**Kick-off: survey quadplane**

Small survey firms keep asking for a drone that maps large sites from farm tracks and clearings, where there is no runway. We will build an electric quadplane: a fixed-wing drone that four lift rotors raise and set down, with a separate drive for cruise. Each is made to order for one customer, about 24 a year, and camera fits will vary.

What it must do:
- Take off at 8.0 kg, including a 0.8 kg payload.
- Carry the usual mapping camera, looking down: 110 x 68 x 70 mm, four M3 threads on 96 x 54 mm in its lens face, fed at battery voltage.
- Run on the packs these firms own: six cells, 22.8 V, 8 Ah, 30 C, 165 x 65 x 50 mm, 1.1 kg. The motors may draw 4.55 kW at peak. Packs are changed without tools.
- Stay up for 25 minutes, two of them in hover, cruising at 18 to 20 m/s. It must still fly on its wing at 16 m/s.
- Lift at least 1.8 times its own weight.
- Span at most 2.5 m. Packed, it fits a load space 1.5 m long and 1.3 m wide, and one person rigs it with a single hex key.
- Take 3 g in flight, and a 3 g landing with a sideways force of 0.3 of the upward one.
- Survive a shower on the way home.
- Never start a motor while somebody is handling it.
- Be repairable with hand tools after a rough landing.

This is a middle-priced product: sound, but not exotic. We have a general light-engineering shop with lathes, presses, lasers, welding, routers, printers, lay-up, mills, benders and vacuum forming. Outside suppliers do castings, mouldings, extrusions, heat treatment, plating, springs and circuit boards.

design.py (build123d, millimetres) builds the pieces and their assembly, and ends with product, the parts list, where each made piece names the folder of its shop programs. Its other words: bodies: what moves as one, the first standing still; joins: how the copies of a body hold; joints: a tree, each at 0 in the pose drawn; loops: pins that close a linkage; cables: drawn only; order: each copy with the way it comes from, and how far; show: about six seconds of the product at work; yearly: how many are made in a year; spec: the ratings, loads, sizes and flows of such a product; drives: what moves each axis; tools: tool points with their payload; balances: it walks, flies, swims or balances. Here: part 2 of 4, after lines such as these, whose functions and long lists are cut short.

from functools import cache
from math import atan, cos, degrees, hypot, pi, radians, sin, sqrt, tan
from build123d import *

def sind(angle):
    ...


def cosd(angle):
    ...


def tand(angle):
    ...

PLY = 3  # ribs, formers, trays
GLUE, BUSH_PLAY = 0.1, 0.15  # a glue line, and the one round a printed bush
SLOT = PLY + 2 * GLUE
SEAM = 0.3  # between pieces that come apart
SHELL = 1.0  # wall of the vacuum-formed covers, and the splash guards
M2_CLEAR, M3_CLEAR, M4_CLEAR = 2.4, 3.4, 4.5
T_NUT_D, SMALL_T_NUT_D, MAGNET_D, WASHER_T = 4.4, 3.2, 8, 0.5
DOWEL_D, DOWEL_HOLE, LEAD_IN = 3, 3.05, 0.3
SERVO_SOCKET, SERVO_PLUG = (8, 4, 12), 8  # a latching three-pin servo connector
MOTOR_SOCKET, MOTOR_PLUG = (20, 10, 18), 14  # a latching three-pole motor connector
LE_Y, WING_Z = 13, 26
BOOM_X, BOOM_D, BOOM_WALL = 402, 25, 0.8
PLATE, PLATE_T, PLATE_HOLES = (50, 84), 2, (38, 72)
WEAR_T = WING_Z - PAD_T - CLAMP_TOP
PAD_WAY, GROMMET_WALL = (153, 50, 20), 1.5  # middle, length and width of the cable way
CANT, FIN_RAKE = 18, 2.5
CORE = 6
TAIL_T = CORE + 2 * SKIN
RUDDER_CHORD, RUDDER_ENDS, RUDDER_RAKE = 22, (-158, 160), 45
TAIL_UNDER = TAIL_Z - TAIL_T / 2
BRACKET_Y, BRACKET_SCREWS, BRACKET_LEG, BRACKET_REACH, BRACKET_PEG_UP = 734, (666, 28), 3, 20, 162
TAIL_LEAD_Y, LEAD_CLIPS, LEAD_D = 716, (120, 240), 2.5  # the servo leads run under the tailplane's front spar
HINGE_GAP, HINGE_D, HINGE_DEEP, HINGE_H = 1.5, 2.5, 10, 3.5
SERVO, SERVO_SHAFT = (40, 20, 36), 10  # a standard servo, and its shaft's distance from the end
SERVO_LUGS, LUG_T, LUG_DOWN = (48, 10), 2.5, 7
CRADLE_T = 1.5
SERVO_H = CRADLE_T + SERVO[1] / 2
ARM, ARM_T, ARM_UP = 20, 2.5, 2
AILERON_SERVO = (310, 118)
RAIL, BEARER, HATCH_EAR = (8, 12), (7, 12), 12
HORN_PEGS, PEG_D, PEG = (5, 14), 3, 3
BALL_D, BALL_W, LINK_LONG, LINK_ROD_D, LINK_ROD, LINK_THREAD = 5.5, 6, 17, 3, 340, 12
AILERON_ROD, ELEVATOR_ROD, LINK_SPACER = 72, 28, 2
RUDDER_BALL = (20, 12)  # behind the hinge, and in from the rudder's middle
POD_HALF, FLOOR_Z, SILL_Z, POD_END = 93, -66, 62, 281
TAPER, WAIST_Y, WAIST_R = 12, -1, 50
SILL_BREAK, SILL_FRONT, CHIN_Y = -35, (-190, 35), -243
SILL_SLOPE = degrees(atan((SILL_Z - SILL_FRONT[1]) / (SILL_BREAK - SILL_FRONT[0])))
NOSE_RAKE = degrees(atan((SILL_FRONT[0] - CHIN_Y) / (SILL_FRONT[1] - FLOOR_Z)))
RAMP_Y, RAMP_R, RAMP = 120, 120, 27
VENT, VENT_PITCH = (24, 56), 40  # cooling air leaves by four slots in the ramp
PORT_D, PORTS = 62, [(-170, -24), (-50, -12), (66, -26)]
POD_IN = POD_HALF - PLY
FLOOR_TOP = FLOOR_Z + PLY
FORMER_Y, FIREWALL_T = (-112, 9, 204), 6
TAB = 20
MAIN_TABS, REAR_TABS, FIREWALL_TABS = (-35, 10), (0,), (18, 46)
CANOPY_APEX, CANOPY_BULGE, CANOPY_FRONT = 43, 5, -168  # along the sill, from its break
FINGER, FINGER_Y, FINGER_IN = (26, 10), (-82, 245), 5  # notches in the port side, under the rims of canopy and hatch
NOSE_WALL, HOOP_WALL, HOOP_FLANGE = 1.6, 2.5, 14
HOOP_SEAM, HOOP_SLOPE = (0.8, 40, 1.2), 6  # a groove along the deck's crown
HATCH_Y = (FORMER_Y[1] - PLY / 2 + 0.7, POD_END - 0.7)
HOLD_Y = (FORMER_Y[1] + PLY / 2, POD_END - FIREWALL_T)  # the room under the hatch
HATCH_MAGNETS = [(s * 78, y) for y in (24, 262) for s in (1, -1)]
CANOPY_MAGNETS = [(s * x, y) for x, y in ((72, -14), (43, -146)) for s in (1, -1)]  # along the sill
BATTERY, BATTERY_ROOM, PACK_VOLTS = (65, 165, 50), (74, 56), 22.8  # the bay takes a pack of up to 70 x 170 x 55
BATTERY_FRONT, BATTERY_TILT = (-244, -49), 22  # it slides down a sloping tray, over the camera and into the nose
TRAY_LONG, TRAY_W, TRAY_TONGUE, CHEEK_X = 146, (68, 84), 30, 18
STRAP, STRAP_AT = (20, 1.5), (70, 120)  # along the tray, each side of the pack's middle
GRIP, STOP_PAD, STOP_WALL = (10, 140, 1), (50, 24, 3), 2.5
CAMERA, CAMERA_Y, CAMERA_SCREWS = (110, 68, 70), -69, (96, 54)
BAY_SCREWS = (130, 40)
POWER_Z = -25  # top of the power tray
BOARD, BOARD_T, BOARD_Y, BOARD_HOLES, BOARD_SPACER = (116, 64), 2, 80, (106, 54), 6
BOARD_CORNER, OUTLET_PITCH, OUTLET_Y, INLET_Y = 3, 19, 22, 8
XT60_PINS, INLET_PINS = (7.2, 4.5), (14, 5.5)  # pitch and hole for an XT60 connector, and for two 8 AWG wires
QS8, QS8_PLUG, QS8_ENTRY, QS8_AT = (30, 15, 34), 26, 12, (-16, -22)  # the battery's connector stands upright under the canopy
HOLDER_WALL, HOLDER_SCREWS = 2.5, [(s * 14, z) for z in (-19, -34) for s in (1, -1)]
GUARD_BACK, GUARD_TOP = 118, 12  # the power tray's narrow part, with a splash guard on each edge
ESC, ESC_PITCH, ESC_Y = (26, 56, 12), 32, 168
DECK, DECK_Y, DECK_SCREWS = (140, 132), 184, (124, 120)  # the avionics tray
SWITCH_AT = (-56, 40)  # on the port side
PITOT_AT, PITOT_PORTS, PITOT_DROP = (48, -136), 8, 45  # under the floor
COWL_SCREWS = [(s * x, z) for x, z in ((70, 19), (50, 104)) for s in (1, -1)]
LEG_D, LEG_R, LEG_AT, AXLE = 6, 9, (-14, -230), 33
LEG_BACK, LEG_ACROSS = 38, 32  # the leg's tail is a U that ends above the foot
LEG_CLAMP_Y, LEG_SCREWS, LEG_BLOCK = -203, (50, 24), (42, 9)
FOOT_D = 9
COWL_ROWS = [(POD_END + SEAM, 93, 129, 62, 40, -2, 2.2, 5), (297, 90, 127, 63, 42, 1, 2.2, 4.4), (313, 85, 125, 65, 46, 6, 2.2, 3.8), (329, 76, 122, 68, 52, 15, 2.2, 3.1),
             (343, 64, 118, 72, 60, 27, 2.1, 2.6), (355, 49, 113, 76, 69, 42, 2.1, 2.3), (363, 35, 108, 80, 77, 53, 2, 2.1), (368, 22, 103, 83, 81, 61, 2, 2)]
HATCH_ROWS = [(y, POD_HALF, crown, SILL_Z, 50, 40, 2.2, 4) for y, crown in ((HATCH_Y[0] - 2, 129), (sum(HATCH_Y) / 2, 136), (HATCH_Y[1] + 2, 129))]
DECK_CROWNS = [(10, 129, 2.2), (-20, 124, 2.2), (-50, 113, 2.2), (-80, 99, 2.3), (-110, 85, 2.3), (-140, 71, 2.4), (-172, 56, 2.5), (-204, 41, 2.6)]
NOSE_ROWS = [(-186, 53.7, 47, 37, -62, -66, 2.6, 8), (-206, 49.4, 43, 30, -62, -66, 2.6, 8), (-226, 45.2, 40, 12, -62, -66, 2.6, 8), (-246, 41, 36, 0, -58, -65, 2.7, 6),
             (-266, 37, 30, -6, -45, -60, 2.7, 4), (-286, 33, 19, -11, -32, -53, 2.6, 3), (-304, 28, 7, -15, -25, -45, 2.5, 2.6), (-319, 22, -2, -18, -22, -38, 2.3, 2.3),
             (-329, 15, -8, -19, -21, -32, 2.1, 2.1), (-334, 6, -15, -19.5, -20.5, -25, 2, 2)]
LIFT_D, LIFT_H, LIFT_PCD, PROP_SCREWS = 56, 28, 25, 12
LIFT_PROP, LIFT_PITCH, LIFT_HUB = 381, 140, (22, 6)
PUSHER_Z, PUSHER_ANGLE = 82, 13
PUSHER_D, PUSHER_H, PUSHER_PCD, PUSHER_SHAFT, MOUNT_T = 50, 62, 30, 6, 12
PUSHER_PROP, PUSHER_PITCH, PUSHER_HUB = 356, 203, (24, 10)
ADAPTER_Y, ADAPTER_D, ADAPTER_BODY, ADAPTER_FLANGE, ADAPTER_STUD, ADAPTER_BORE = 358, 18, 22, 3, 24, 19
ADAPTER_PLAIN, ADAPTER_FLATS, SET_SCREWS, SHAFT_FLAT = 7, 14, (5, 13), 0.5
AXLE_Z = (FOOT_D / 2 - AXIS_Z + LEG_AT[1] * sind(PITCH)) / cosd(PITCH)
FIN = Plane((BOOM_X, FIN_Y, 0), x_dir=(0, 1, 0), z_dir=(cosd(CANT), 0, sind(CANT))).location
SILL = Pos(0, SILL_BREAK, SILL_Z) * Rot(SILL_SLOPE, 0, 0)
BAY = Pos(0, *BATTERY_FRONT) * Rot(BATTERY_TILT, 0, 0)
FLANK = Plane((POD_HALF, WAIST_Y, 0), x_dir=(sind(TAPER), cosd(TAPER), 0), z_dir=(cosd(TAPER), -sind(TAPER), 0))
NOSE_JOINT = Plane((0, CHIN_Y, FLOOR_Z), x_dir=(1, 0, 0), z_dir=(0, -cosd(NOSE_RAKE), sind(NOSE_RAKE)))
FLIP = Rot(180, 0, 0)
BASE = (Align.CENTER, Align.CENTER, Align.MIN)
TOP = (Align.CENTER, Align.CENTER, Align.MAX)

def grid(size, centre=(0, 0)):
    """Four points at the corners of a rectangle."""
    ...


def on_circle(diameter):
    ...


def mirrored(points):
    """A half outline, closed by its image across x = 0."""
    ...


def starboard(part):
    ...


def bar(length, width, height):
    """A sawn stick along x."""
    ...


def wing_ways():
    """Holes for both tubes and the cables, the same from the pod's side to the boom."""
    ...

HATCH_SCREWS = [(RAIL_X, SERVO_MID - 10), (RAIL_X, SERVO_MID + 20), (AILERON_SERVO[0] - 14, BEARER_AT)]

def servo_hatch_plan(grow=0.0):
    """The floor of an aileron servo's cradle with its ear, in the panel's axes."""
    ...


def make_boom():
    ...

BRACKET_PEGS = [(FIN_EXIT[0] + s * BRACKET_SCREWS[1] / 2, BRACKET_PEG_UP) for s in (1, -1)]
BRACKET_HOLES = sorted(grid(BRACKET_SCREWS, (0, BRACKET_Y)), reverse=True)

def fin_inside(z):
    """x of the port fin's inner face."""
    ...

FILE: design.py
def make_tail_bracket():
    """Pegged and bonded to the fin, and screwed to the tailplane through slots; its origin lies in the corner between them."""
    down, leg = Vector(sind(CANT), -cosd(CANT)), BRACKET_LEG
    inward = Vector(-cosd(CANT), -sind(CANT))
    corner = Pos(fin_inside(TAIL_UNDER), BRACKET_Y, TAIL_UNDER).inverse()
    with BuildPart() as bracket:
        with BuildSketch(Plane.XZ) as section:
            Polygon((0, 0), (-BRACKET_REACH, 0), (-BRACKET_REACH, -leg), (leg * (tand(CANT) - 1 / cosd(CANT)), -leg), down * 16 + inward * leg, down * 16, align=None)
            fillet(section.vertices().sort_by_distance((-leg, -leg))[0], 3)
        extrude(amount=BRACKET_SCREWS[1] / 2 + 5, both=True)
        with Locations(*(corner * FIN * Pos(*peg, -TAIL_T / 2) for peg in BRACKET_PEGS)):
            Cylinder(PEG_D / 2, CORE, align=BASE)
        with BuildSketch():
            with Locations(*(corner * Pos(x, y, TAIL_UNDER) for x, y in BRACKET_HOLES[:2])):
                SlotOverall(M2_CLEAR + 3, M2_CLEAR)
        extrude(amount=-leg, mode=Mode.SUBTRACT)
        with Locations((0, 0, -leg)):  # the servo lead comes through here
            Box(BRACKET_REACH, SERVO_SOCKET[0] + 1, SERVO_SOCKET[1] + 2, align=TOP, mode=Mode.SUBTRACT)
    return bracket.part


# ================================================================ controls

LUG_HOLES = grid(SERVO_LUGS, (SERVO[0] / 2 - SERVO_SHAFT, 0))
LUG_SPAN, POST = 54, 8


def make_servo_cradle():
    """Takes a standard servo lying on its side: 40 x 20 case, lugs on 48 x 10. The servo's shaft is z, its lugs bear on z = 0."""
    with BuildPart() as cradle:
        with Locations((0, -SERVO[1] / 2, LUG_DOWN + LUG_T)):
            Box(LUG_SPAN, CRADLE_T, SERVO[2] + RAIL[0], align=(Align.CENTER, Align.MAX, Align.MAX))
        with Locations((0, -1, 0)), GridLocations(SERVO[0] + 0.4 + (LUG_SPAN - SERVO[0] - 0.4) / 2, 0, 2, 1):
            Box((LUG_SPAN - SERVO[0] - 0.4) / 2, SERVO[1] - 2, POST, align=TOP)
        with Locations(*grid(SERVO_LUGS)):
            Hole(1.8 / 2, POST)
    return cradle.part


WING_SERVO = Pos(0, AILERON_SERVO[1], SERVO_H) * Plane.YZ.offset(AILERON_SERVO[0]).location
CRADLE_SEAT = Pos(SERVO[0] / 2 - SERVO_SHAFT, 0, -LUG_DOWN - LUG_T)


def make_port_servo_hatch():
    """The same cradle, flush with the wing's underside; three screws hold it to rail and bearer, and it comes out with its servo."""
    underside = Plane((WING_SERVO * CRADLE_SEAT).inverse())
    with BuildPart() as hatch:
        add(make_servo_cradle())
        with BuildSketch(underside):
            add(servo_hatch_plan())
        extrude(amount=CRADLE_T)
        with Locations(underside), Locations(*HATCH_SCREWS):
            Cylinder(M2_CLEAR / 2, CRADLE_T, align=BASE, mode=Mode.SUBTRACT)
    return hatch.part


def make_starboard_servo_hatch():
    return starboard(make_port_servo_hatch())


def make_horn():
    """Its base lies on z = 0, its pegs go into the surface, and its hole lies one arm's length under the hinge."""
    eye = (-HINGE_GAP, HINGE_H - ARM)
    with BuildPart() as horn:
        with BuildSketch(Plane.YZ):
            with Locations(eye):
                Circle(3)
            Polygon((1, -1), (eye[0] - 2.9, eye[1] + 0.7), (eye[0] + 2.3, eye[1] - 1.9), (17, -1), align=None)
            with Locations(eye):
                Circle(2.2 / 2, mode=Mode.SUBTRACT)
        extrude(amount=ARM_T / 2, both=True)
        with BuildSketch():
            with Locations((0, 9.5)):
                RectangleRounded(12, 18, 2)
        extrude(amount=-1.5)
        with Locations(*((0, peg, 0) for peg in HORN_PEGS)):
            Cylinder(PEG_D / 2, PEG, align=BASE)
    return horn.part


def pushrod(length):
    """M3 at both ends: neutral is set by screwing the ball links in or out."""
    with BuildPart() as rod:
        Cylinder(LINK_ROD_D / 2, length, rotation=(0, 90, 0))
    return rod.part


def make_aileron_pushrod():
    return pushrod(AILERON_ROD)


def make_elevator_pushrod():
    return pushrod(ELEVATOR_ROD)


TAB_T = 2.5
HORN_TILT = Pos(RUDDER_BALL[0] - HINGE_GAP - RUDDER_CHORD / 4, 0, CORE / 2 - RUDDER_BALL[1]) * Rot(CANT - 90, 0, 0)


def make_port_rudder_horn():
    """A base with a peg for the rudder's inner face, and a level tab for the ball link."""
    with BuildPart() as horn:
        with BuildSketch(Plane(HORN_TILT)):
            with Locations((0, 0), (-RUDDER_CHORD / 2, -6)):
                Circle(3.5)
            with Locations((-RUDDER_CHORD / 2, -8)):
                Rectangle(10, 4)
            make_hull()
            Circle(2.2 / 2, mode=Mode.SUBTRACT)
        extrude(amount=TAB_T / 2, both=True)
        split(bisect_by=Plane.XY.offset(-1), keep=Keep.BOTTOM)
        with BuildSketch():
            RectangleRounded(RUDDER_CHORD / 2 - 1, 20, 2)
        extrude(amount=-2)
        Cylinder(PEG_D / 2, CORE - 0.5, align=BASE)
    return horn.part


def make_starboard_rudder_horn():
    return starboard(make_port_rudder_horn())


def make_rudder_rod():
    return pushrod(LINK_ROD)


# ================================================================ pod


def half_width(y):
    return POD_HALF - max(0, WAIST_Y - y) * tand(TAPER)


def half_inside(y):
    return half_width(y) - PLY / cosd(TAPER if y < WAIST_Y else 0)


def sill_height(y):
    return SILL_Z - max(0, SILL_BREAK - y) * tand(SILL_SLOPE)


def arch(y, half, foot, rise, fullness):
    """Half a superellipse across the pod."""
    turns = [k * pi / 12 for k in range(13)]
    reach = [(abs(cos(t)) ** fullness + abs(sin(t)) ** fullness) ** (-1 / fullness) for t in turns]
    points = [Vector(half * r * cos(t), y, foot + rise * r * sin(t)) for t, r in zip(turns, reach)]
    ends = [Vector(0, 0, way * rise * pi / 12) for way in (1, -1)]
    return Edge.make_spline(points, ends, parameters=list(range(13)), scale=False)


def pod_section(y, half, crown, shoulder, chine, keel, above, below):
    sides = [Edge.make_line((s * half, y, shoulder), (s * half, y, chine)) for s in (-1, 1)]
    return Face(Wire([arch(y, half, shoulder, crown - shoulder, above), sides[0], arch(y, half, chine, keel - chine, below), sides[1]]))


def inset(rows, wall):
    """The rows of the room inside a wall."""
    def thick(k, column):
        a, b = rows[max(k - 1, 0)], rows[min(k + 1, len(rows) - 1)]
        return wall * hypot(1, (b[column] - a[column]) / (b[0] - a[0]))

    return [(r[0], r[1] - thick(k, 1), r[2] - thick(k, 2), r[3], r[4], r[5] + thick(k, 5), *r[6:]) for k, r in enumerate(rows)]


def body(rows):
    with BuildPart() as solid:
        loft([pod_section(*row) for row in rows])
    return solid.part


def flat_section(row, less):
    """A row's outline as a sketch: x across, y up."""
    y, half, crown, shoulder, chine, keel, above, below = row
    return Plane.XZ.to_local_coords(pod_section(0, half - less, crown - less, shoulder, chine, keel + less, above, below))


def ramp_line(inset=0.0):
    """The floor from the side: level, then rising to the firewall. inset: above the underside."""
    rest = (POD_END - FIREWALL_T - RAMP_Y - (RAMP_R + PLY) * sind(RAMP)) / cosd(RAMP)
    with BuildLine() as line:
        level = Line((CHIN_Y + 2, FLOOR_Z + inset), (RAMP_Y, FLOOR_Z + inset))
        bend = JernArc(level @ 1, (1, 0), RAMP_R + PLY - inset, RAMP)
        PolarLine(bend @ 1, rest, RAMP)
    return line.wire()


RAMP_TOP = (ramp_line() @ 1).Y
WAIST = (WAIST_R + PLY) * tand(TAPER / 2)


def along_flank(y):
    return (y - WAIST_Y) / cosd(TAPER)


def pod_side(port):
    """Flat beside the wing, and bent in toward the nose."""
    start = WAIST_Y + WAIST
    bottom = ramp_line().edges().sort_by(Axis.X)
    with BuildPart() as side:
        with BuildSketch(Plane.YZ.offset(POD_IN)):
            with BuildLine():
                add(bottom[1:])
                Polyline((RAMP_Y, FLOOR_Z), (start, FLOOR_Z), (start, SILL_Z), (POD_END, SILL_Z), (POD_END, RAMP_TOP), ramp_line() @ 1)
            make_face()
            with Locations(PORTS[2]):
                Circle(PORT_D / 2, mode=Mode.SUBTRACT)
            with Locations((LE_Y, WING_Z)):
                add(wing_ways(), mode=Mode.SUBTRACT)
            with Locations(*((FORMER_Y[1], z) for z in MAIN_TABS), *((FORMER_Y[2], z) for z in REAR_TABS)):
                Rectangle(SLOT, TAB + 2 * GLUE, mode=Mode.SUBTRACT)
            with Locations(*((POD_END, z) for z in FIREWALL_TABS)):
                Rectangle(2 * (FIREWALL_T + GLUE), TAB / 2 + 2 * GLUE, mode=Mode.SUBTRACT)
            if port:
                with Locations((FINGER_Y[1], SILL_Z)):
                    SlotOverall(FINGER[0], 2 * FINGER[1], mode=Mode.SUBTRACT)
        extrude(amount=PLY)
        with BuildSketch(Plane.XZ.offset(-start)):
            with Locations((POD_IN, FLOOR_Z)):
                Rectangle(PLY, SILL_Z - FLOOR_Z, align=Align.MIN)
        revolve(axis=Axis((POD_IN - WAIST_R, start, 0), (0, 0, -1)), revolution_arc=TAPER)
        with BuildSketch(FLANK):
            Polygon((along_flank(CHIN_Y), FLOOR_Z), (-WAIST, FLOOR_Z), (-WAIST, SILL_Z), (along_flank(SILL_BREAK), SILL_Z), (along_flank(SILL_FRONT[0]), SILL_FRONT[1]), align=None)
            with Locations(*((along_flank(y), z) for y, z in PORTS[:2])):
                Circle(PORT_D / 2, mode=Mode.SUBTRACT)
            if port:
                with Locations((along_flank(FINGER_Y[0]), sill_height(FINGER_Y[0]))):
                    SlotOverall(FINGER[0], 2 * FINGER[1], rotation=SILL_SLOPE, mode=Mode.SUBTRACT)
                with Locations((along_flank(SWITCH_AT[0]), SWITCH_AT[1])):
                    Circle(7.1 / 2, mode=Mode.SUBTRACT)
        extrude(amount=-PLY)
    return side.part


def make_port_side():
    return pod_side(port=True)


def make_starboard_side():
    return starboard(pod_side(port=False))


def inside_plan(front, back, less=0.0):
    """The room between the sides, from above."""
    stations = [front, *([WAIST_Y - WAIST, WAIST_Y + WAIST] if front < WAIST_Y < back else []), back]
    return mirrored([(half_inside(y) - less, y) for y in stations])


FLOOR_TABS, CHEEK_TAB_Y = (30, -30), -150


def make_floor():
    under, over = ramp_line(), ramp_line(PLY)
    with BuildPart() as floor:
        with BuildSketch(Plane.YZ):
            with BuildLine():
                add([*under.edges(), *over.edges()])
                Line(under @ 0, over @ 0)
                Line(under @ 1, over @ 1)
            make_face()
        extrude(amount=POD_HALF, both=True)
        with BuildSketch(Plane.XY.offset(FLOOR_Z)):
            Polygon(*inside_plan(CHIN_Y, POD_END), align=None)
            with Locations((0, CAMERA_Y)):
                RectangleRounded(CAMERA[0] + 4, CAMERA[1] + 4, 6, mode=Mode.SUBTRACT)
            with Locations(*grid(BAY_SCREWS, (0, CAMERA_Y))):
                Circle(T_NUT_D / 2, mode=Mode.SUBTRACT)
            with Locations(*grid(LEG_SCREWS, (0, LEG_CLAMP_Y))):
                Circle(3.2 / 2, mode=Mode.SUBTRACT)
            with Locations((PITOT_AT[0], PITOT_AT[1] + PITOT_PORTS / 2)):
                SlotOverall(PITOT_PORTS + 6 + 2 * GLUE, 6 + 2 * GLUE, rotation=90, mode=Mode.SUBTRACT)
            with Locations((CHEEK_X, CHEEK_TAB_Y), (-CHEEK_X, CHEEK_TAB_Y)):
                Rectangle(SLOT, TAB + 2 * GLUE, mode=Mode.SUBTRACT)
            with Locations(*((x, FORMER_Y[0]) for x in FLOOR_TABS), (0, FORMER_Y[1])):
                Rectangle(TAB + 2 * GLUE, SLOT, mode=Mode.SUBTRACT)
        extrude(amount=100, mode=Mode.INTERSECT)
        with BuildSketch(Pos(0, *tuple(under @ 1)[:2]) * Rot(RAMP, 0, 0) * Pos(0, -VENT[1] / 2 - 12, 0)):
            with GridLocations(VENT_PITCH, 0, 4, 1):
                SlotOverall(VENT[1], VENT[0], rotation=90)
        extrude(amount=2 * PLY, both=True, mode=Mode.SUBTRACT)
    return floor.part


def make_front_former():
    """Open at the top, so that the battery slides through."""
    y = FORMER_Y[0] - PLY / 2
    half, top = half_inside(y), sill_height(y) - PLY / cosd(SILL_SLOPE)
    with BuildPart() as former:
        with BuildSketch() as face:
            Polygon(*mirrored([(half, FLOOR_TOP), (half, top), (half - 12, top), (half - 12, FLOOR_TOP + LEG_BLOCK[1])]), align=None)
            fillet(face.vertices().group_by(Axis.Y)[1], 8)
            with Locations(*((x, FLOOR_TOP) for x in FLOOR_TABS)):
                Rectangle(TAB, 2 * PLY)
        extrude(amount=PLY / 2, both=True)
    return former.part


def bulkhead(bottom):
    """A former's outline: straight between the sides, and arched above the sill, where it locates the hatch."""
    half, crown = (size - SHELL - 0.6 for size in HATCH_ROWS[0][1:3])
    top = Plane.XZ.to_local_coords(arch(0, half, SILL_Z, crown - SILL_Z, HATCH_ROWS[0][6]))
    with BuildSketch() as outline:
        with BuildLine():
            add(top)
            Polyline(*mirrored([(half, SILL_Z), (POD_IN, SILL_Z), (POD_IN, bottom)]))
        make_face()
    return outline.sketch


TRAY_TABS, FEED_Z = (45, -45), -48  # the battery's wires pass under the power tray


def make_main_former():
    with BuildPart() as former:
        with BuildSketch():
            add(bulkhead(FLOOR_TOP))
            with Locations(*((s * POD_IN, z) for z in MAIN_TABS for s in (1, -1))):
                Rectangle(2 * PLY, TAB)
            with Locations((0, FLOOR_TOP)):
                Rectangle(TAB, 2 * PLY)
            with Locations((0, 19)):
                RectangleRounded(150, 62, 16, mode=Mode.SUBTRACT)
            with Locations((0, 88)):
                RectangleRounded(104, 44, 20, mode=Mode.SUBTRACT)
            with Locations((0, FEED_Z)):
                SlotOverall(150, 16, mode=Mode.SUBTRACT)
            with Locations(*HOLDER_SCREWS):
                Circle(3.2 / 2, mode=Mode.SUBTRACT)
            with Locations(*((x, POWER_Z - PLY / 2) for x in TRAY_TABS)):
                Rectangle(TAB + 2 * GLUE, SLOT, mode=Mode.SUBTRACT)
        extrude(amount=PLY / 2, both=True)
    return former.part


def make_socket_holder():
    """Screwed to the main former's front; the battery socket is bonded in its sleeve, on a ledge."""
    (y, z), former = QS8_AT, FORMER_Y[1] - PLY / 2
    wide, deep = (size + 2 * HOLDER_WALL for size in QS8[:2])
    (x, upper), (_, lower) = HOLDER_SCREWS[1:3]
    with BuildPart() as holder:
        with BuildSketch(Plane.XY.offset(z - HOLDER_WALL)):
            with Locations((0, y)):
                Rectangle(wide, deep)
        extrude(amount=22)
        top = holder.part.bounding_box().max.Z
        with BuildSketch(Plane.YZ.offset(-wide / 2), Plane.YZ.offset(-2 * x - wide / 2)):
            Polygon((y + deep / 2, top), (y + deep / 2, z - HOLDER_WALL), (former - 9, lower - 4), (former, lower - 4), (former, upper + 4), align=None)
        extrude(amount=wide + 2 * x)
        with Locations((0, y, z)):
            Box(QS8[0] + 2 * BUSH_PLAY, QS8[1] + 2 * BUSH_PLAY, QS8[2], align=BASE, mode=Mode.SUBTRACT)
            Box(QS8[0] - 5, QS8[1] - 4, HOLDER_WALL, align=TOP, mode=Mode.SUBTRACT)
        with Locations(*(Pos(x, former, z) * Rot(-90, 0, 0) for x, z in HOLDER_SCREWS)):
            Hole(2.3 / 2, 8)
    return holder.part


REAR_FOOT = RAMP_TOP - (POD_END - FIREWALL_T - FORMER_Y[2] - PLY / 2) * tand(RAMP) + PLY / cosd(RAMP)


def make_rear_former():
    """Open at the top; the power tray's tabs lie in the two notches of its sill."""
    with BuildPart() as former:
        with BuildSketch():
            Polygon(*mirrored([(POD_IN, REAR_FOOT), (POD_IN, SILL_Z - PLY)]), align=None)
            with Locations(*((s * POD_IN, z) for z in REAR_TABS for s in (1, -1))):
                Rectangle(2 * PLY, TAB)
            with Locations((0, POWER_Z)):
                RectangleRounded(2 * POD_IN - 24, 100, 5, align=(Align.CENTER, Align.MIN), mode=Mode.SUBTRACT)
            with Locations(*((x, POWER_Z) for x in TRAY_TABS)):
                Rectangle(TAB + 2 * GLUE, 2 * PLY, mode=Mode.SUBTRACT)
        extrude(amount=PLY / 2, both=True)
    return former.part


def motor_holes():
    with BuildSketch() as holes:
        Circle(6)
        with Locations(*on_circle(PUSHER_PCD)):  # four M4 on a 30 mm circle, the motor's face
            Circle(M4_CLEAR / 2)
    return holes.sketch


PUSHER_PLUG_Z = 14  # the pusher's socket sits in the lower edge of the firewall's slot


def make_firewall():
    with BuildPart() as wall:
        with BuildSketch():
            add(bulkhead(RAMP_TOP))
            with Locations(*((s * POD_IN, z) for z in FIREWALL_TABS for s in (1, -1))):
                Rectangle(2 * PLY, TAB / 2)
            with Locations((0, PUSHER_Z)):
                add(motor_holes(), mode=Mode.SUBTRACT)
            with Locations(*COWL_SCREWS):
                Circle(M3_CLEAR / 2, mode=Mode.SUBTRACT)
            with Locations((0, 30)):
                SlotOverall(116, 32, mode=Mode.SUBTRACT)
            with Locations((0, PUSHER_PLUG_Z)):
                Rectangle(MOTOR_SOCKET[0] + 2 * GLUE, MOTOR_SOCKET[1] + 2 * GLUE, mode=Mode.SUBTRACT)
            with Locations((56, 72), (-56, 72)):
                Circle(19, mode=Mode.SUBTRACT)
        extrude(amount=FIREWALL_T / 2, both=True)
    return wall.part


def make_motor_mount():
    with BuildPart() as disc:
        with BuildSketch():
            Circle(PUSHER_D / 2)
            add(motor_holes(), mode=Mode.SUBTRACT)
        extrude(amount=MOUNT_T / 2, both=True)
    return disc.part


GUARD_X = POD_IN - 28


def make_power_tray():
    front, back = FORMER_Y[1] + PLY / 2, FORMER_Y[2] - PLY / 2
    with BuildPart() as tray:
        with BuildSketch():
            Polygon(*mirrored([(GUARD_X, front), (GUARD_X, GUARD_BACK), (POD_IN, ESC_Y - 36), (POD_IN, back)]), align=None)
            with Locations(*((x, y) for x in TRAY_TABS for y in (front, back))):
                Rectangle(TAB, 2 * PLY)
            with Locations(*grid(BOARD_HOLES, (0, BOARD_Y))):
                Circle(T_NUT_D / 2, mode=Mode.SUBTRACT)
            with Locations((0, BOARD_Y - 8)):
                RectangleRounded(84, 100, 12, mode=Mode.SUBTRACT)
        extrude(amount=PLY / 2, both=True)
    return tray.part


def make_splash_guard():
    """Stands between a side's round opening and the power board; the cooling air passes over it."""
    return bar(GUARD_BACK - HOLD_Y[0], GUARD_TOP - FLOOR_TOP, SHELL)


TRAY_UNDER, STOP_FACE = -GRIP[2] - PLY, -STOP_PAD[2]


def make_battery_tray():
    """A slide for the battery: it runs through the nose's bulkhead, and its tongue lies in the stop wall."""
    narrow, wide = (width / 2 for width in TRAY_W)
    flare = STRAP_AT[0] - STRAP[0]
    with BuildPart() as tray:
        with BuildSketch():
            Polygon(*mirrored([(TRAY_TONGUE / 2, STOP_FACE - STOP_WALL), (TRAY_TONGUE / 2, STOP_FACE), (narrow, STOP_FACE), (narrow, flare - 8), (wide, flare), (wide, TRAY_LONG)]), align=None)
            with Locations(*((s * (BATTERY[0] + STRAP[1]) / 2, y) for y in STRAP_AT for s in (1, -1))):
                Rectangle(PLY, STRAP[0] + 2, mode=Mode.SUBTRACT)
            with Locations((0, TRAY_LONG / 2)):
                SlotOverall(TRAY_LONG - 30, 2 * CHEEK_X - 10, rotation=90, mode=Mode.SUBTRACT)
        extrude(amount=PLY / 2, both=True)
    return tray.part


def make_tray_cheek():
    """Two of them carry the battery tray on the leg block and the floor; the straps pass through their notches."""
    front, step, back = LEG_CLAMP_Y - LEG_BLOCK[0] / 2, LEG_CLAMP_Y + LEG_BLOCK[0] / 2 + GLUE, FORMER_Y[0] - PLY / 2
    under = lambda y: BATTERY_FRONT[1] + TRAY_UNDER / cosd(BATTERY_TILT) + (y - BATTERY_FRONT[0]) * tand(BATTERY_TILT)
    with BuildPart() as cheek:
        with BuildSketch():
            Polygon((front, FLOOR_TOP + LEG_BLOCK[1]), (step, FLOOR_TOP + LEG_BLOCK[1]), (step, FLOOR_TOP), (back, FLOOR_TOP), (back, under(back)), (front, under(front)), align=None)
            with Locations((CHEEK_TAB_Y, FLOOR_TOP)):
                Rectangle(TAB, 2 * PLY)
            with Locations(Pos(BATTERY_FRONT) * Rot(0, 0, BATTERY_TILT)), Locations(*((along, TRAY_UNDER) for along in STRAP_AT)):
                Rectangle(STRAP[0] + 2, 2 * STRAP[1] + 2, mode=Mode.SUBTRACT)
            with Locations((back - 26, FLOOR_TOP + 24)):
                Circle(16, mode=Mode.SUBTRACT)
        extrude(amount=PLY / 2, both=True)
    return cheek.part


def make_payload_tray():
    with BuildPart() as tray:
        with BuildSketch():
            RectangleRounded(BAY_SCREWS[0] + 12, CAMERA[1] + 12, 12)
            RectangleRounded(84, 56, 14, mode=Mode.SUBTRACT)
            with Locations(*grid(BAY_SCREWS), *grid(CAMERA_SCREWS)):
                Circle(M3_CLEAR / 2, mode=Mode.SUBTRACT)
        extrude(amount=PLY / 2, both=True)
    return tray.part


def deck_windows():
    """What the sill frame leaves open: over the power board, under the avionics tray, and at the finger notch."""
    with BuildSketch() as windows:
        for front, back in ((HOLD_Y[0] + 10, DECK_Y - DECK_SCREWS[1] / 2 - 7), (DECK_Y - DECK_SCREWS[1] / 2 + 7, DECK_Y + DECK_SCREWS[1] / 2 - 7)):
            with Locations((0, (front + back) / 2)):
                RectangleRounded(2 * POD_IN - 24, back - front, 24 if front < 50 else 8)
        with Locations((0, HATCH_MAGNETS[-1][1])):
            SlotOverall(130, 12)
        with Locations((POD_IN, FINGER_Y[1])):
            SlotOverall(FINGER[0], 2 * FINGER_IN, rotation=90)
    return windows.sketch


def make_sill_frame():
    with BuildPart() as frame:
        with BuildSketch():
            Polygon(*inside_plan(*HOLD_Y), align=None)
            add(deck_windows(), mode=Mode.SUBTRACT)
            with Locations(*HATCH_MAGNETS):
                Circle(MAGNET_D / 2 + GLUE / 2, mode=Mode.SUBTRACT)
            with Locations(*grid(DECK_SCREWS, (0, DECK_Y))):
                Circle(T_NUT_D / 2, mode=Mode.SUBTRACT)
        extrude(amount=PLY / 2, both=True)
    return frame.part


def make_avionics_tray():
    with BuildPart() as tray:
        with BuildSketch():
            RectangleRounded(*DECK, 6)
            with Locations(*grid(DECK_SCREWS)):
                Circle(M3_CLEAR / 2, mode=Mode.SUBTRACT)
            with Locations((0, 44)):
                SlotOverall(60, 16, mode=Mode.SUBTRACT)
            with Locations((48, 16), (-48, 16)):  # the controllers' warm air rises through these
                RectangleRounded(28, 68, 8, mode=Mode.SUBTRACT)
        extrude(amount=PLY / 2, both=True)
    return tray.part


DECK_ROWS = [(y, half_width(y), crown, sill_height(y), sill_height(y) - 12, sill_height(y) - 22, fullness, 4) for y, crown, fullness in DECK_CROWNS]


LEDGE_IN = BATTERY_ROOM[0] / 2 - 1


def canopy_ledge(less):
    """A fork that lies in the sloping sill's plane, open to the rear."""
    front = (SILL_FRONT[0] - SILL_BREAK) / cosd(SILL_SLOPE) + 2
    half = lambda along: half_width(SILL_BREAK + along * cosd(SILL_SLOPE)) - less
    with BuildSketch() as ledge:
        Polygon(*mirrored([(half(front), front), (half(-4), -4)]), align=None)
        Polygon(*mirrored([(LEDGE_IN, front + 7), (LEDGE_IN, front + 22), (half(-110) - 10, -110), (half(-34) - 10, -34), (half(-24) - 20, -22), (half(-24) - 20, 0)]), align=None, mode=Mode.SUBTRACT)
        with Locations(*CANOPY_MAGNETS):
            Circle(MAGNET_D / 2 + GLUE / 2, mode=Mode.SUBTRACT)
    return ledge.sketch


def make_canopy_sill():
    """One of the two rails that the canopy lies on; the battery passes between them."""
    with BuildPart() as sill:
        with BuildSketch():
            add(canopy_ledge(PLY / cosd(TAPER)))
            split(bisect_by=Plane.YZ.offset(LEDGE_IN))
            with Locations((half_inside(FINGER_Y[0]), (FINGER_Y[0] - SILL_BREAK) / cosd(SILL_SLOPE))):
                SlotOverall(FINGER[0], 2 * FINGER_IN, rotation=90 - TAPER, mode=Mode.SUBTRACT)
        extrude(amount=PLY / 2, both=True)
    return sill.part


def room_in(rows, plane):
    """The room inside a cover and its glue line, in a plane across it."""
    return plane.to_local_coords(body(inset(rows, SHELL + GLUE)).solid() & Face.make_rect(900, 900, plane))


def make_canopy_frame():
    room = room_in(DECK_ROWS, Plane(SILL).offset(PLY))
    with BuildPart() as frame:
        with BuildSketch():
            add(canopy_ledge(0))
            add(room, mode=Mode.INTERSECT)
        extrude(amount=PLY / 2, both=True)
    return frame.part


def canopy_plan(grow=0.0):
    """The canopy seen square to the sill: a pointed arch at the rear, rounded at the front."""
    side = (half_width(SILL_FRONT[0]) + 2, (SILL_FRONT[0] - SILL_BREAK) / cosd(SILL_SLOPE) + 1 - grow)
    rim = half_width(SILL_BREAK)
    with BuildSketch() as plan:
        with BuildLine():
            ThreePointArc((-side[0], side[1]), (0, CANOPY_FRONT - grow), side)
            for s in (1, -1):
                Polyline((s * side[0], side[1]), (s * (rim + 10), grow - 10), (s * rim, grow))
                SagittaArc((s * rim, grow), (0, CANOPY_APEX + grow), -s * CANOPY_BULGE)
        make_face()
    return plan.sketch


@cache
def make_canopy():
    """Its rim lies on the sill's plane."""
    with BuildPart() as canopy:
        add(SILL.inverse() * body(DECK_ROWS))
        add(SILL.inverse() * body(inset(DECK_ROWS, SHELL)), mode=Mode.SUBTRACT)
        extrude(Plane.XY.offset(GLUE) * canopy_plan(), 150, dir=(0, 0, 1), mode=Mode.INTERSECT)
    return canopy.part


@cache
def make_hoop():
    """The deck between canopy and hatch, with a flange for the main former and a seam along its crown."""
    back = FORMER_Y[1] - PLY / 2
    with BuildPart() as room:
        add(body(inset(DECK_ROWS, HOOP_WALL)))
        with BuildSketch(Plane.XZ.offset(-back)):
            Rectangle(300, 300)
            add(flat_section((0, *DECK_ROWS[0][1:]), HOOP_FLANGE), mode=Mode.SUBTRACT)
        extrude(amount=HOOP_WALL, mode=Mode.SUBTRACT)
    with BuildPart() as hoop:
        add(body(DECK_ROWS))
        add(room.part, mode=Mode.SUBTRACT)
        split(bisect_by=Plane.XY.offset(SILL_Z))
        split(bisect_by=Plane.XZ.offset(-back))
        extrude(SILL * canopy_plan(2 * SEAM), 150, both=True, mode=Mode.SUBTRACT)
        with Locations(Pos(0, *DECK_CROWNS[0][:2]) * Rot(HOOP_SLOPE, 0, 0)):
            Box(*HOOP_SEAM, mode=Mode.SUBTRACT)
    return hoop.part


@cache
def make_nose():
    """A shell with a bulkhead on its raked joint and a tongue inside each of the pod's sides; the battery reaches in as far as a stop wall."""
    across_bay = lambda along: Plane(BAY * Plane.XZ.offset(-along).location)
    with BuildPart() as walls:
        with BuildSketch(NOSE_JOINT.offset(-20)):
            Rectangle(300, 300)
        extrude(amount=22)
        with BuildSketch(across_bay(BATTERY[1])):
            with Locations((0, TRAY_UNDER - GLUE)):
                RectangleRounded(BATTERY_ROOM[0], 2 * BATTERY_ROOM[1], 2, align=(Align.CENTER, Align.MIN))
        extrude(amount=BATTERY[1] - STOP_FACE, mode=Mode.SUBTRACT)
        with BuildSketch(across_bay(STOP_FACE)):
            with Locations((0, STOP_PAD[1] + 4)):
                Rectangle(2 * BATTERY_ROOM[0], BATTERY_ROOM[1], align=(Align.CENTER, Align.MAX))
            with Locations((0, TRAY_UNDER + PLY / 2)):
                Rectangle(TRAY_TONGUE + 2 * BUSH_PLAY, PLY + 2 * BUSH_PLAY, mode=Mode.SUBTRACT)
        extrude(amount=STOP_WALL)
    with BuildPart() as room:
        add(body(inset(NOSE_ROWS, NOSE_WALL)[:-1]))
        add(walls.part, mode=Mode.SUBTRACT)
    with BuildPart() as nose:
        add(body(NOSE_ROWS))
        add(room.part, mode=Mode.SUBTRACT)
        split(bisect_by=NOSE_JOINT)
        extrude(SILL * canopy_plan(2 * SEAM), 50, dir=Plane(SILL).z_dir, mode=Mode.SUBTRACT)
        with BuildPart() as tongue:
            with BuildSketch(FLANK.offset(-PLY - GLUE)):
                edge = [(along_flank(CHIN_Y + (z - FLOOR_Z) * tand(NOSE_RAKE)), z) for z in (-48, 14)]
                Polygon((edge[0][0] - 2, edge[0][1]), (edge[0][0] + 11, edge[0][1]), (edge[1][0] + 11, edge[1][1]), (edge[1][0] - 2, edge[1][1]), align=None)
            extrude(amount=-NOSE_WALL)
        add(tongue.part.mirror(Plane.YZ))
    return nose.part


@cache
def make_hatch():
    with BuildPart() as hatch:
        add(body(HATCH_ROWS))
        add(body(inset(HATCH_ROWS, SHELL)), mode=Mode.SUBTRACT)
        with Locations((0, HATCH_Y[0], SILL_Z + GLUE)):
            Box(300, HATCH_Y[1] - HATCH_Y[0], 100, align=(Align.CENTER, Align.MIN, Align.MIN), mode=Mode.INTERSECT)
    return hatch.part


ARCH_Y = (HOLD_Y[0] + 2 * PLY, HOLD_Y[1] - 2 * PLY)


def make_hatch_frame():
    front, back = HOLD_Y[0] + SEAM, HOLD_Y[1] - SEAM
    with BuildPart() as frame:
        with BuildSketch():
            Polygon(*mirrored([(POD_HALF - SHELL - 0.2, front), (POD_HALF - SHELL - 0.2, back)]), align=None)
            with Locations((0, (front + back) / 2 - 3)):
                RectangleRounded(2 * POD_IN - 24, back - front - 24, 28, mode=Mode.SUBTRACT)
            with Locations((0, back)):
                SlotOverall(2 * COWL_SCREWS[2][0] + 18, 12, mode=Mode.SUBTRACT)  # clears the screws in the firewall
            with Locations(*HATCH_MAGNETS):
                Circle(MAGNET_D / 2 + GLUE / 2, mode=Mode.SUBTRACT)
        extrude(amount=PLY / 2, both=True)
    return frame.part


def make_hatch_arch():
    with BuildPart() as rib:
        with BuildSketch():
            add(flat_section(HATCH_ROWS[0], SHELL))
            add(flat_section(HATCH_ROWS[0], 11), mode=Mode.SUBTRACT)
            split(bisect_by=Plane.XZ.offset(-SILL_Z - PLY), keep=Keep.BOTTOM)
        extrude(amount=PLY / 2, both=True)
    return rib.part


@cache
def make_cowl():
    with BuildPart() as cowl:
        add(body(COWL_ROWS))
        add(body(inset(COWL_ROWS, SHELL)), mode=Mode.SUBTRACT)
    return cowl.part

def make_cowl_ring():
    front, back = (room_in(COWL_ROWS, Plane.XZ.offset(-COWL_ROWS[0][0] - depth)) for depth in (GLUE, PLY - SEAM))
    with BuildPart() as ring:
        with BuildSketch():
            add(front)
            add(flat_section(COWL_ROWS[0], 10), mode=Mode.SUBTRACT)
            with Locations(*COWL_SCREWS):
                Circle(10)
                Circle(T_NUT_D / 2, mode=Mode.SUBTRACT)
            add(front & back, mode=Mode.INTERSECT)
        extrude(amount=PLY / 2, both=True)
    return ring.part


def leg_path():
    """From the axle's end to the tail that lies under the floor."""
    x, y = LEG_AT
    top = FLOOR_Z - LEG_D / 2
    return [(x + AXLE, y, AXLE_Z), (x, y, AXLE_Z), (x, y, top), (x, y + LEG_BACK, top), (x + LEG_ACROSS, y + LEG_BACK, top), (x + LEG_ACROSS, y, top)]


def make_nose_leg():
    """Spring steel: it bears two thirds of the weight, and takes up the landing."""
    with BuildPart() as leg:
        with BuildLine() as path:
            FilletPolyline(*leg_path(), radius=LEG_R)
        with BuildSketch(Plane(leg_path()[0], z_dir=(1, 0, 0))):
            Circle(LEG_D / 2)
        sweep(path=path.line)
    return leg.part


LEG_CLAMP, LEG_SQUEEZE = (LEG_SCREWS[0] + 10, LEG_SCREWS[1] + 10, 13), 0.5


def make_leg_clamp():
    """Its groove is shallower than the wire, so that the screws press the leg against the floor."""
    with BuildPart() as clamp:
        with BuildSketch():
            RectangleRounded(*LEG_CLAMP[:2], 4)
        extrude(amount=-LEG_CLAMP[2])
        with BuildSketch():
            with BuildLine():
                FilletPolyline(*((x, y - LEG_CLAMP_Y) for x, y, _ in leg_path()[2:]), radius=LEG_R)
            trace(line_width=LEG_D + 2 * GLUE)
        extrude(amount=LEG_SQUEEZE - LEG_D, mode=Mode.SUBTRACT)
        with Locations(*grid(LEG_SCREWS)):
            Hole(3.2 / 2)
    return clamp.part


def make_leg_block():
    """Glued to the floor and both sides; the leg's screws go into it."""
    with BuildPart() as block:
        with BuildSketch():
            Polygon(*inside_plan(LEG_CLAMP_Y - LEG_BLOCK[0] / 2, LEG_CLAMP_Y + LEG_BLOCK[0] / 2, GLUE), align=None)
            with Locations(*grid(LEG_SCREWS, (0, LEG_CLAMP_Y))):
                Circle(2 / 2, mode=Mode.SUBTRACT)
        extrude(amount=LEG_BLOCK[1] / 2, both=True)
    return block.part


FOOT_SLEEVE, FOOT_FLANGE = (8, 24), 4


def make_foot():
    """The bright sleeve on the leg's axle; the aircraft stands on its flange."""
    with BuildPart() as foot:
        Cylinder(FOOT_SLEEVE[0] / 2, FOOT_SLEEVE[1], align=TOP)
        Cylinder(FOOT_D / 2, FOOT_FLANGE, align=TOP)
        chamfer(foot.edges().group_by(Axis.Z)[-1], 0.5)
        Hole(LEG_D / 2 + GLUE / 2)
    return foot.part


# ================================================================ drives

ADAPTER_SEAT = ADAPTER_BODY + ADAPTER_FLANGE


def make_prop_adapter():
    """On the motor's 6 mm shaft, two M4 set screws on its flat; an M8 stud takes the propeller, and a 14 mm spanner holds it against the nut."""
    end = ADAPTER_SEAT + ADAPTER_STUD
    with BuildPart() as adapter:
        with BuildSketch(Plane.XZ):
            Polygon((0, 0), (ADAPTER_D / 2 - 0.5, 0), (ADAPTER_D / 2, 0.5), (ADAPTER_D / 2, ADAPTER_BODY), (PUSHER_HUB[0] / 2, ADAPTER_BODY), (PUSHER_HUB[0] / 2, ADAPTER_SEAT),
                    (4, ADAPTER_SEAT), (4, end - 0.8), (3.2, end), (0, end), align=None)
        revolve(axis=Axis.Z)
        with PolarLocations(ADAPTER_FLATS / 2, 2):
            Box(ADAPTER_D, ADAPTER_D, ADAPTER_BODY, align=(Align.MIN, Align.CENTER, Align.MIN), mode=Mode.SUBTRACT)
        with Locations(FLIP):
            CounterSinkHole(PUSHER_SHAFT / 2 + 0.01, PUSHER_SHAFT / 2 + 0.4, ADAPTER_BORE, counter_sink_angle=90)
        with Locations(*(Pos(0, 0, z) * Rot(-90, 0, 0) for z in SET_SCREWS)):
            Cylinder(4 / 2, ADAPTER_D, align=BASE, mode=Mode.SUBTRACT)  # M4
    return adapter.part


def make_prop_cap():
    with BuildPart() as cap:
        with BuildSketch():
            Circle(LIFT_HUB[0] / 2)
            with GridLocations(PROP_SCREWS, 0, 2, 1):
                Circle(3.2 / 2, mode=Mode.SUBTRACT)
        extrude(amount=PLATE_T / 2, both=True)
    return cap.part


def make_power_board():
    with BuildPart() as board:
        with BuildSketch():
            RectangleRounded(*BOARD, BOARD_CORNER)
            with Locations(*grid(BOARD_HOLES)):
                Circle(3.2 / 2, mode=Mode.SUBTRACT)
            with Locations((0, OUTLET_Y)), GridLocations(OUTLET_PITCH, 0, 5, 1), GridLocations(XT60_PINS[0], 0, 2, 1):
                Circle(XT60_PINS[1] / 2, mode=Mode.SUBTRACT)
            with Locations((0, INLET_Y)), GridLocations(INLET_PINS[0], 0, 2, 1):
                Circle(INLET_PINS[1] / 2, mode=Mode.SUBTRACT)
        extrude(amount=BOARD_T)
    return board.part


# ================================================================ bought units


def stator(diameter, base, stack, length, shaft, circle, thread):
    """An outrunner's fixed half: foot, bearing tube with two races, and twelve wound teeth."""
    with BuildPart() as piece:
        Cylinder(circle / 2 + 7, base, align=BASE)
        Cylinder(shaft / 2 + 4.5, length, align=BASE)
        with Locations((0, 0, length - stack / 2 - 2)):
            Cylinder(diameter / 5, stack)
            with PolarLocations(diameter / 3.4, 12):
                Box(diameter / 5, diameter / 11, stack + 3)
        with BuildSketch(Plane.XY.offset(length - 2)):
            Circle(diameter / 2 - 4.3)
            Circle(diameter / 2 - 6.8, mode=Mode.SUBTRACT)
            with PolarLocations(diameter / 2 - 5, 12, 15):
                Rectangle(6, 2, mode=Mode.SUBTRACT)
        extrude(amount=-stack)
        Hole(shaft / 2 + 0.03)
        with Locations((0, 0, (length + 3) / 2)):
            Cylinder(shaft / 2 + 2, length - 11, mode=Mode.SUBTRACT)
        Cylinder(shaft / 2 + 2.5, 3, align=BASE, mode=Mode.SUBTRACT)
        with Locations(*on_circle(circle)):
            Cylinder(thread / 2, base, align=BASE, mode=Mode.SUBTRACT)
    return piece.part


def bell(diameter, base, length, top, shaft, reach):
    """Its turning half: a vented bell with fourteen magnets, and the shaft with its retaining collar."""
    with BuildPart() as piece:
        with BuildSketch(Plane.XZ):
            Polygon((0, 1.5), (shaft / 2 + 1.5, 1.5), (shaft / 2 + 1.5, 2.9), (shaft / 2, 2.9), (shaft / 2, length + 0.1), (9, length + 0.1), (9, length + 1), (diameter / 2 - 1.5, length + 1),
                    (diameter / 2 - 1.5, base + 1), (diameter / 2, base + 1), (diameter / 2, length + 2), (diameter / 2 - 3, length + 3.5), (11, length + 4), (11, top), (shaft / 2, top),
                    (shaft / 2, top + reach), (0, top + reach), align=None)
        revolve(axis=Axis.Z)
        with Locations((0, 0, base + 2)), PolarLocations(diameter / 2 - 2.5, 14):
            Box(2.6, diameter / 7, length - base - 3, align=BASE)
        with Locations((0, 0, length + 2)), PolarLocations(diameter / 3.1, 6):
            Cylinder(diameter / 11, 6, mode=Mode.SUBTRACT)
    return piece.part


LIFT_BASE, LIFT_TUBE, PUSHER_BASE, PUSHER_TUBE = 6, 21, 8, 56
PUSHER_Y = POD_END + MOUNT_T
PUSHER_REACH = ADAPTER_Y + ADAPTER_BORE - 2 - PUSHER_Y - PUSHER_H


def make_lift_stator():
    return stator(LIFT_D, LIFT_BASE, 10, LIFT_TUBE, 4, LIFT_PCD, 3)


def make_lift_bell():
    with BuildPart() as piece:
        add(bell(LIFT_D, LIFT_BASE, LIFT_TUBE, LIFT_H, 4, 4))
        with Locations((0, 0, LIFT_H)), GridLocations(PROP_SCREWS, 0, 2, 1):
            Hole(3 / 2, 5.5)
    return piece.part


def make_pusher_stator():
    return stator(PUSHER_D, PUSHER_BASE, 30, PUSHER_TUBE, PUSHER_SHAFT, PUSHER_PCD, 4)


def make_pusher_bell():
    with BuildPart() as piece:
        add(bell(PUSHER_D, PUSHER_BASE, PUSHER_TUBE, PUSHER_H, PUSHER_SHAFT, PUSHER_REACH))
        with Locations((0, PUSHER_SHAFT / 2 - SHAFT_FLAT, PUSHER_H + 4)):
            Box(10, 5, 30, align=(Align.CENTER, Align.MIN, Align.MIN), mode=Mode.SUBTRACT)
    return piece.part


BLADE = [(0.04, 0.45, 5), (0.16, 0.64, 4.6), (0.3, 0.93, 3.6), (0.45, 1, 2.8), (0.62, 0.88, 2.2), (0.8, 0.62, 1.6), (0.93, 0.36, 1.1), (1, 0.12, 0.7)]  # radius and chord as shares, thickness


def propeller(diameter, pitch, chord, hub, hand):
    """Two twisted blades along x. With hand 1 it pulls toward +z as it turns right-handed about z."""
    sections = []
    for share, wide, thick in BLADE:
        radius = share * diameter / 2
        twist = min(degrees(atan(pitch / (2 * pi * radius))), 110 * share + 2 * hub[1] - 12)
        half = hand * wide * chord / 2
        faces = [Edge.make_spline([(half, 0), (0.6 * half, 0.8 * rise), (0, rise), (-0.6 * half, 0.6 * rise), (-half, 0)], parameters=[0, 1, 2, 3, 4]) for rise in (0.65 * thick, -0.35 * thick)]
        sections.append(Plane.YZ.offset(radius).location * Rot(0, 0, hand * twist) * Face(Wire(faces)))
    with BuildPart() as blade:
        loft(sections)
    with BuildPart() as piece:
        Cylinder(hub[0] / 2, hub[1])
        with PolarLocations(0, 2):
            add(blade.part)
    return piece.part


def make_lift_propeller(hand):
    with BuildPart() as piece:
        add(propeller(LIFT_PROP, LIFT_PITCH, 34, LIFT_HUB, hand))
        Hole(4.1 / 2)
        with GridLocations(PROP_SCREWS, 0, 2, 1):
            Hole(3.1 / 2)
    return piece.part


def make_pusher_propeller():
    with BuildPart() as piece:
        add(propeller(PUSHER_PROP, PUSHER_PITCH, 31, PUSHER_HUB, -1))
        Hole(8.1 / 2)
    return piece.part


def make_servo_case():
    """The shaft stands on the origin, along z; the case lies below."""
    middle = SERVO[0] / 2 - SERVO_SHAFT
    with BuildPart() as case:
        with Locations((middle, 0, 0)):
            Box(*SERVO, align=TOP)
        fillet(case.edges().filter_by(Axis.Z), 1.5)
        with Locations((middle, 0, -LUG_DOWN)):
            Box(LUG_SPAN, SERVO[1] - 4, LUG_T, align=TOP)
        Cylinder(6.5, ARM_UP - 0.5, align=BASE)
        with Locations(*LUG_HOLES):
            Hole(2.6 / 2)
        Cylinder(3.03, 16, mode=Mode.SUBTRACT)
    return case.part


def make_servo_arm():
    """The output shaft with its splined arm and screw; the arm points along -y."""
    with BuildPart() as arm:
        with BuildSketch(Plane.XY.offset(ARM_UP)):
            Circle(4.5)
            Polygon((-4.48, -0.4), (-2.79, -ARM - 0.2), (2.79, -ARM - 0.2), (4.48, -0.4), align=None)
            with Locations((0, -ARM)):
                Circle(2.8)
                Circle(2.1 / 2, mode=Mode.SUBTRACT)
        extrude(amount=ARM_T)
        with Locations((0, 0, ARM_UP)):
            Cylinder(3, ARM_UP + 7.9, align=TOP)
            Cylinder(2.5, ARM_T + 1.4, align=BASE)
    return arm.part


def make_hinge_fork():
    """A pinned hinge point: the pin is z, this half points along -x."""
    with BuildPart() as half:
        with Locations((-HINGE_GAP / 2, 0, 0)):
            Box(HINGE_GAP, 2.2, 4)
        Cylinder(1.1, 4)
        Box(2.4, 3, 1.8, mode=Mode.SUBTRACT)
        Cylinder(0.5, 4)
        with Locations((-HINGE_GAP - HINGE_DEEP / 2, 0, 0)):
            Cylinder(HINGE_D / 2, HINGE_DEEP, rotation=(0, 90, 0))
    return half.part


def make_hinge_tongue():
    with BuildPart() as half:
        with Locations((HINGE_GAP / 2, 0, 0)):
            Box(HINGE_GAP, 1.6, 1.6)
        Cylinder(1.1, 1.6)
        with Locations((HINGE_GAP + HINGE_DEEP / 2, 0, 0)):
            Cylinder(HINGE_D / 2, HINGE_DEEP, rotation=(0, 90, 0))
        Hole(0.53)
    return half.part


def make_link_ball():
    with BuildPart() as ball:
        Sphere(BALL_D / 2)
        Cylinder(1.5, BALL_W)
        Hole(2.05 / 2)
    return ball.part


def make_link_socket():
    with BuildPart() as socket:
        Cylinder(4.2, 2)
        with Locations((LINK_LONG / 2 + 2, 0, 0)):
            Cylinder(2.5, LINK_LONG - 4, rotation=(0, 90, 0))
        Sphere(BALL_D / 2 + 0.04, mode=Mode.SUBTRACT)
        with Locations(Plane.YZ.offset(LINK_LONG)):
            Hole(LINK_ROD_D / 2, LINK_THREAD)
    return socket.part


def ring(outside, bore, thickness):
    with BuildPart() as piece:
        Cylinder(outside / 2, thickness, align=BASE)
        if bore:
            Hole(bore / 2)
    return piece.part


def block(size, corner=2.0):
    """A boxed unit that stands on z = 0."""
    with BuildPart() as piece:
        with BuildSketch():
            RectangleRounded(*size[:2], corner)
        extrude(amount=size[2])
    return piece.part


def t_nut(thread, barrel, flange):
    with BuildPart() as nut:
        Cylinder(flange / 2, 1, align=BASE)
        Cylinder(barrel / 2, PLY - 0.2, align=TOP)
        Hole(thread / 2)
    return nut.part


def make_boom_plug():
    with BuildPart() as plug:
        Cylinder(BOOM_D / 2, 2, align=BASE)
        fillet(plug.edges().group_by(Axis.Z)[-1], 1)
        Cylinder(BOOM_D / 2 - BOOM_WALL + 0.045, 10, align=TOP)
        Cylinder(BOOM_D / 2 - BOOM_WALL - 1.2, 10, align=TOP, mode=Mode.SUBTRACT)
    return plug.part


def make_grommet():
    """Lines the cable way in the wear plate; its lip lies on z = 0."""
    with BuildPart() as grommet:
        for grow, height in ((0, WEAR_T), (2 * GROMMET_WALL, -GROMMET_WALL)):
            with BuildSketch():
                SlotOverall(PAD_WAY[1] + grow, PAD_WAY[2] + grow, rotation=90)
                SlotOverall(PAD_WAY[1] - 2 * GROMMET_WALL, PAD_WAY[2] - 2 * GROMMET_WALL, rotation=90, mode=Mode.SUBTRACT)
            extrude(amount=height)
    return grommet.part


def make_boom_grommet(y, length, width, side=1):
    """Rubber edging round a cable way in the boom's top or underside; the boom's axis is y."""
    with BuildPart() as grommet:
        with BuildSketch(Plane.XZ):
            Circle(BOOM_D / 2 + 0.8)
            Circle(BOOM_D / 2 - BOOM_WALL, mode=Mode.SUBTRACT)
        extrude(amount=length, both=True)
        with BuildSketch():
            SlotOverall(length + 3, width + 3, rotation=90)
            SlotOverall(length - 2, width - 2, rotation=90, mode=Mode.SUBTRACT)
        extrude(amount=side * BOOM_D, mode=Mode.INTERSECT)
        add(Pos(0, -y, 0) * make_boom(), mode=Mode.SUBTRACT)
    return grommet.part


def make_cable_tie():
    """Drawn tight round the boom and a motor's socket."""
    with BuildPart() as tie:
        with BuildSketch(Plane.XZ):
            for grow, mode in ((1, Mode.ADD), (0, Mode.SUBTRACT)):
                Circle(BOOM_D / 2 + grow, mode=mode)
                Polygon(*mirrored([(BOOM_D / 2 + grow, 1), (MOTOR_SOCKET[0] / 2 + grow, BOOM_D / 2 + MOTOR_SOCKET[1] + grow)]), align=None, mode=mode)
        extrude(amount=2, both=True)
    return tie.part


def make_lead_clip():
    """A self-adhesive saddle over a servo lead, which runs along x."""
    with BuildPart() as clip:
        Box(8, 12, 1, align=TOP)
        Box(8, LEAD_D + 2.5, LEAD_D + 1, align=TOP)
        Box(8, LEAD_D, LEAD_D, align=TOP, mode=Mode.SUBTRACT)
    return clip.part


def make_strap():
    tall = BATTERY[2] - TRAY_UNDER
    with BuildPart() as strap:
        with BuildSketch(Plane.XZ):
            RectangleRounded(BATTERY[0] + 2 * STRAP[1], tall + 2 * STRAP[1], STRAP[1])
            Rectangle(BATTERY[0], tall, mode=Mode.SUBTRACT)
        extrude(amount=STRAP[0] / 2, both=True)
    return strap.part


def make_camera():
    """One lens looks straight down, four look out at a slant."""
    with BuildPart() as camera:
        add(block(CAMERA, 6))
        with Locations((0, 0), *grid((54, 28))):
            Cylinder(11, 6, align=TOP)
        with Locations(*((x, y, -6) for x, y in ((0, 0), *grid((54, 28))))):
            Cylinder(8, 2, mode=Mode.SUBTRACT)
        with Locations(*grid(CAMERA_SCREWS)):
            Cylinder(3 / 2, 8, align=BASE, mode=Mode.SUBTRACT)
    return camera.part


def make_controller():
    """A speed controller under its finned cooling plate."""
    with BuildPart() as esc:
        add(block(ESC))
        with Locations((0, 0, ESC[2])), GridLocations(4, 0, 5, 1):
            Box(2, ESC[1] - 16, 5, mode=Mode.SUBTRACT)
    return esc.part


RADIO, RECEIVER, AIRSPEED = (32, 57, 13), (26, 46, 12), (18, 24, 10)
AUTOPILOT, AUTOPILOT_Y = (45, 95, 17), DECK_Y - 14


def make_autopilot():
    """The carrier with its rows of keyed sockets, and the sensor cube on top."""
    with BuildPart() as unit:
        add(block(AUTOPILOT, 4))
        add(block((38, 38, 31), 4))
        with Locations((0, -34, AUTOPILOT[2]), (0, 30, AUTOPILOT[2])), GridLocations(13, 9, 3, 2):
            Box(10, 4, 6, mode=Mode.SUBTRACT)
    return unit.part


MAST = 34


def make_receiver_mast():
    """The satellite receiver and compass on its mast, 80 mm above the power wires."""
    with BuildPart() as unit:
        with Locations((0, 0, MAST)):
            Cylinder(24, 13, align=BASE)
        fillet(unit.edges().group_by(Axis.Z)[-1], 5)
        Cylinder(2.5, MAST, align=BASE)
        Cylinder(7, 3, align=BASE)
    return unit.part


def make_telemetry_radio():
    with BuildPart() as unit:
        add(block(RADIO))
        with Locations((6, -40, 8)):
            Cylinder(3, 26, rotation=(90, 0, 0))
    return unit.part


def make_pitot():
    """Two tubes, one in the other: the mouth leads to the front nipple, four static holes through the outer tube to the rear one."""
    def stem(top, long):
        return FilletPolyline((0, 0, top), (0, 0, -PITOT_DROP), (0, -long, -PITOT_DROP), radius=10, mode=Mode.PRIVATE)

    with BuildPart() as probe:
        with BuildSketch(Plane.XY.offset(-1.5)):
            with Locations((0, PITOT_PORTS / 2)):
                SlotOverall(PITOT_PORTS + 14, 14, rotation=90)
        extrude(amount=1.5)
        with BuildSketch():
            with Locations((0, PITOT_PORTS / 2)):
                SlotOverall(PITOT_PORTS + 6, 6, rotation=90)
        extrude(amount=PLY)
        with Locations((0, 0, PLY), (0, PITOT_PORTS, PLY)):
            Cylinder(1.5, 8, align=BASE)
        for top, long, outside, inside, mode in ((-1.5, 76, 6, 0, Mode.ADD), (2, 68, 4.6, 2.8, Mode.SUBTRACT), (PLY + 8, 76, 1.6, 0, Mode.SUBTRACT)):
            with BuildLine() as path:
                add(stem(top, long))
            with BuildSketch(Plane.XY.offset(top)):
                Circle(outside / 2)
                if inside:
                    Circle(inside / 2, mode=Mode.SUBTRACT)
            sweep(path=path.line, mode=mode)
        with Locations((0, PITOT_PORTS, 0)):
            Cylinder(0.8, PLY + 8, align=BASE, mode=Mode.SUBTRACT)
        with Locations((0, 2, 1)):
            Cylinder(0.5, PITOT_PORTS - 2, rotation=(-90, 0, 0), align=BASE, mode=Mode.SUBTRACT)
        with Locations(Pos(0, -40, -PITOT_DROP) * Rot(90, 0, 0)), PolarLocations(3, 4, 45):
            Cylinder(0.4, 2, rotation=(0, 90, 0), mode=Mode.SUBTRACT)
    return probe.part


def make_safety_switch():
    with BuildPart() as switch:
        Cylinder(3.5, PLY + 9, align=TOP)
        Cylinder(5, 1.5, align=BASE)
        Cylinder(2.5, 3.5, align=BASE)
    return switch.part


XT60, XT60_PLUG = (15.6, 8.2, 14), 10


def keyed(width, depth, length):
    """A connector's housing: two corners are cut off, so that it goes together one way only."""
    with BuildPart() as housing:
        Box(width, depth, length, align=BASE)
        chamfer(housing.edges().filter_by(Axis.Z).group_by(Axis.X)[0], depth / 4)
    return housing.part


def socket(width, depth, length, entry=7):
    with BuildPart() as piece:
        add(keyed(width, depth, length))
        add(Pos(0, 0, length - entry) * keyed(width - 2, depth - 2, entry), mode=Mode.SUBTRACT)
    return piece.part


def plug(width, depth, length, entry=7):
    with BuildPart() as piece:
        add(keyed(width, depth, length))
        add(Pos(0, 0, 0.2 - entry) * keyed(width - 1.96, depth - 1.96, entry - 0.2))
    return piece.part


# ---------------------------------------------------------------- standard parts


def screw(thread, length, head, tall, key, dome=False):
    with BuildPart() as piece:
        Cylinder(head / 2, tall, align=BASE)
        fillet(piece.edges().group_by(Axis.Z)[-1], tall * (0.8 if dome else 0.1))
        Cylinder(thread / 2, length, align=TOP)
        with BuildSketch(Plane.XY.offset(tall)):
            RegularPolygon(key / 2, 6, major_radius=False)
        extrude(amount=-tall * 0.55, mode=Mode.SUBTRACT)
    return piece.part


def cap_screw(thread, length):
    return screw(thread, length, {2: 3.8, 3: 5.5, 4: 7}[thread], thread, {2: 1.5, 3: 2.5, 4: 3}[thread])


def button_screw(length):
    return screw(3, length, 5.7, 1.65, 2, dome=True)


def tapping_screw(thread, length):
    head, tall = {2.2: (4.2, 1.8), 2.9: (5.6, 2.4)}[thread]
    with BuildPart() as piece:
        Cylinder(head / 2, tall, align=BASE)
        fillet(piece.edges().group_by(Axis.Z)[-1], tall / 2)
        Cylinder(thread / 2, length, align=TOP)
        chamfer(piece.edges().group_by(Axis.Z)[0], thread * 0.4)
        with Locations((0, 0, tall)), PolarLocations(0, 2, angular_range=180):
            Box(head / 2, 0.5, tall, mode=Mode.SUBTRACT)
    return piece.part


def set_screw(thread, length):
    with BuildPart() as piece:
        Cylinder(thread / 2, length, align=TOP)
        chamfer(piece.edges().group_by(Axis.Z)[0], 0.48)
        with BuildSketch():
            RegularPolygon(thread / 4, 6, major_radius=False)
        extrude(amount=-2.3, mode=Mode.SUBTRACT)
    return piece.part


def dowel(length):
    with BuildPart() as piece:
        Cylinder(DOWEL_D / 2, length, align=BASE)
        chamfer(piece.edges().filter_by(GeomType.CIRCLE), 0.3)
    return piece.part


def nut(thread, flats, tall, collar=0.0):
    with BuildPart() as piece:
        with BuildSketch():
            RegularPolygon(flats / 2, 6, major_radius=False)
        extrude(amount=tall)
        if collar:
            Cylinder(flats / 2 - 0.15, tall + collar, align=BASE)
        Hole(thread / 2)
    return piece.part
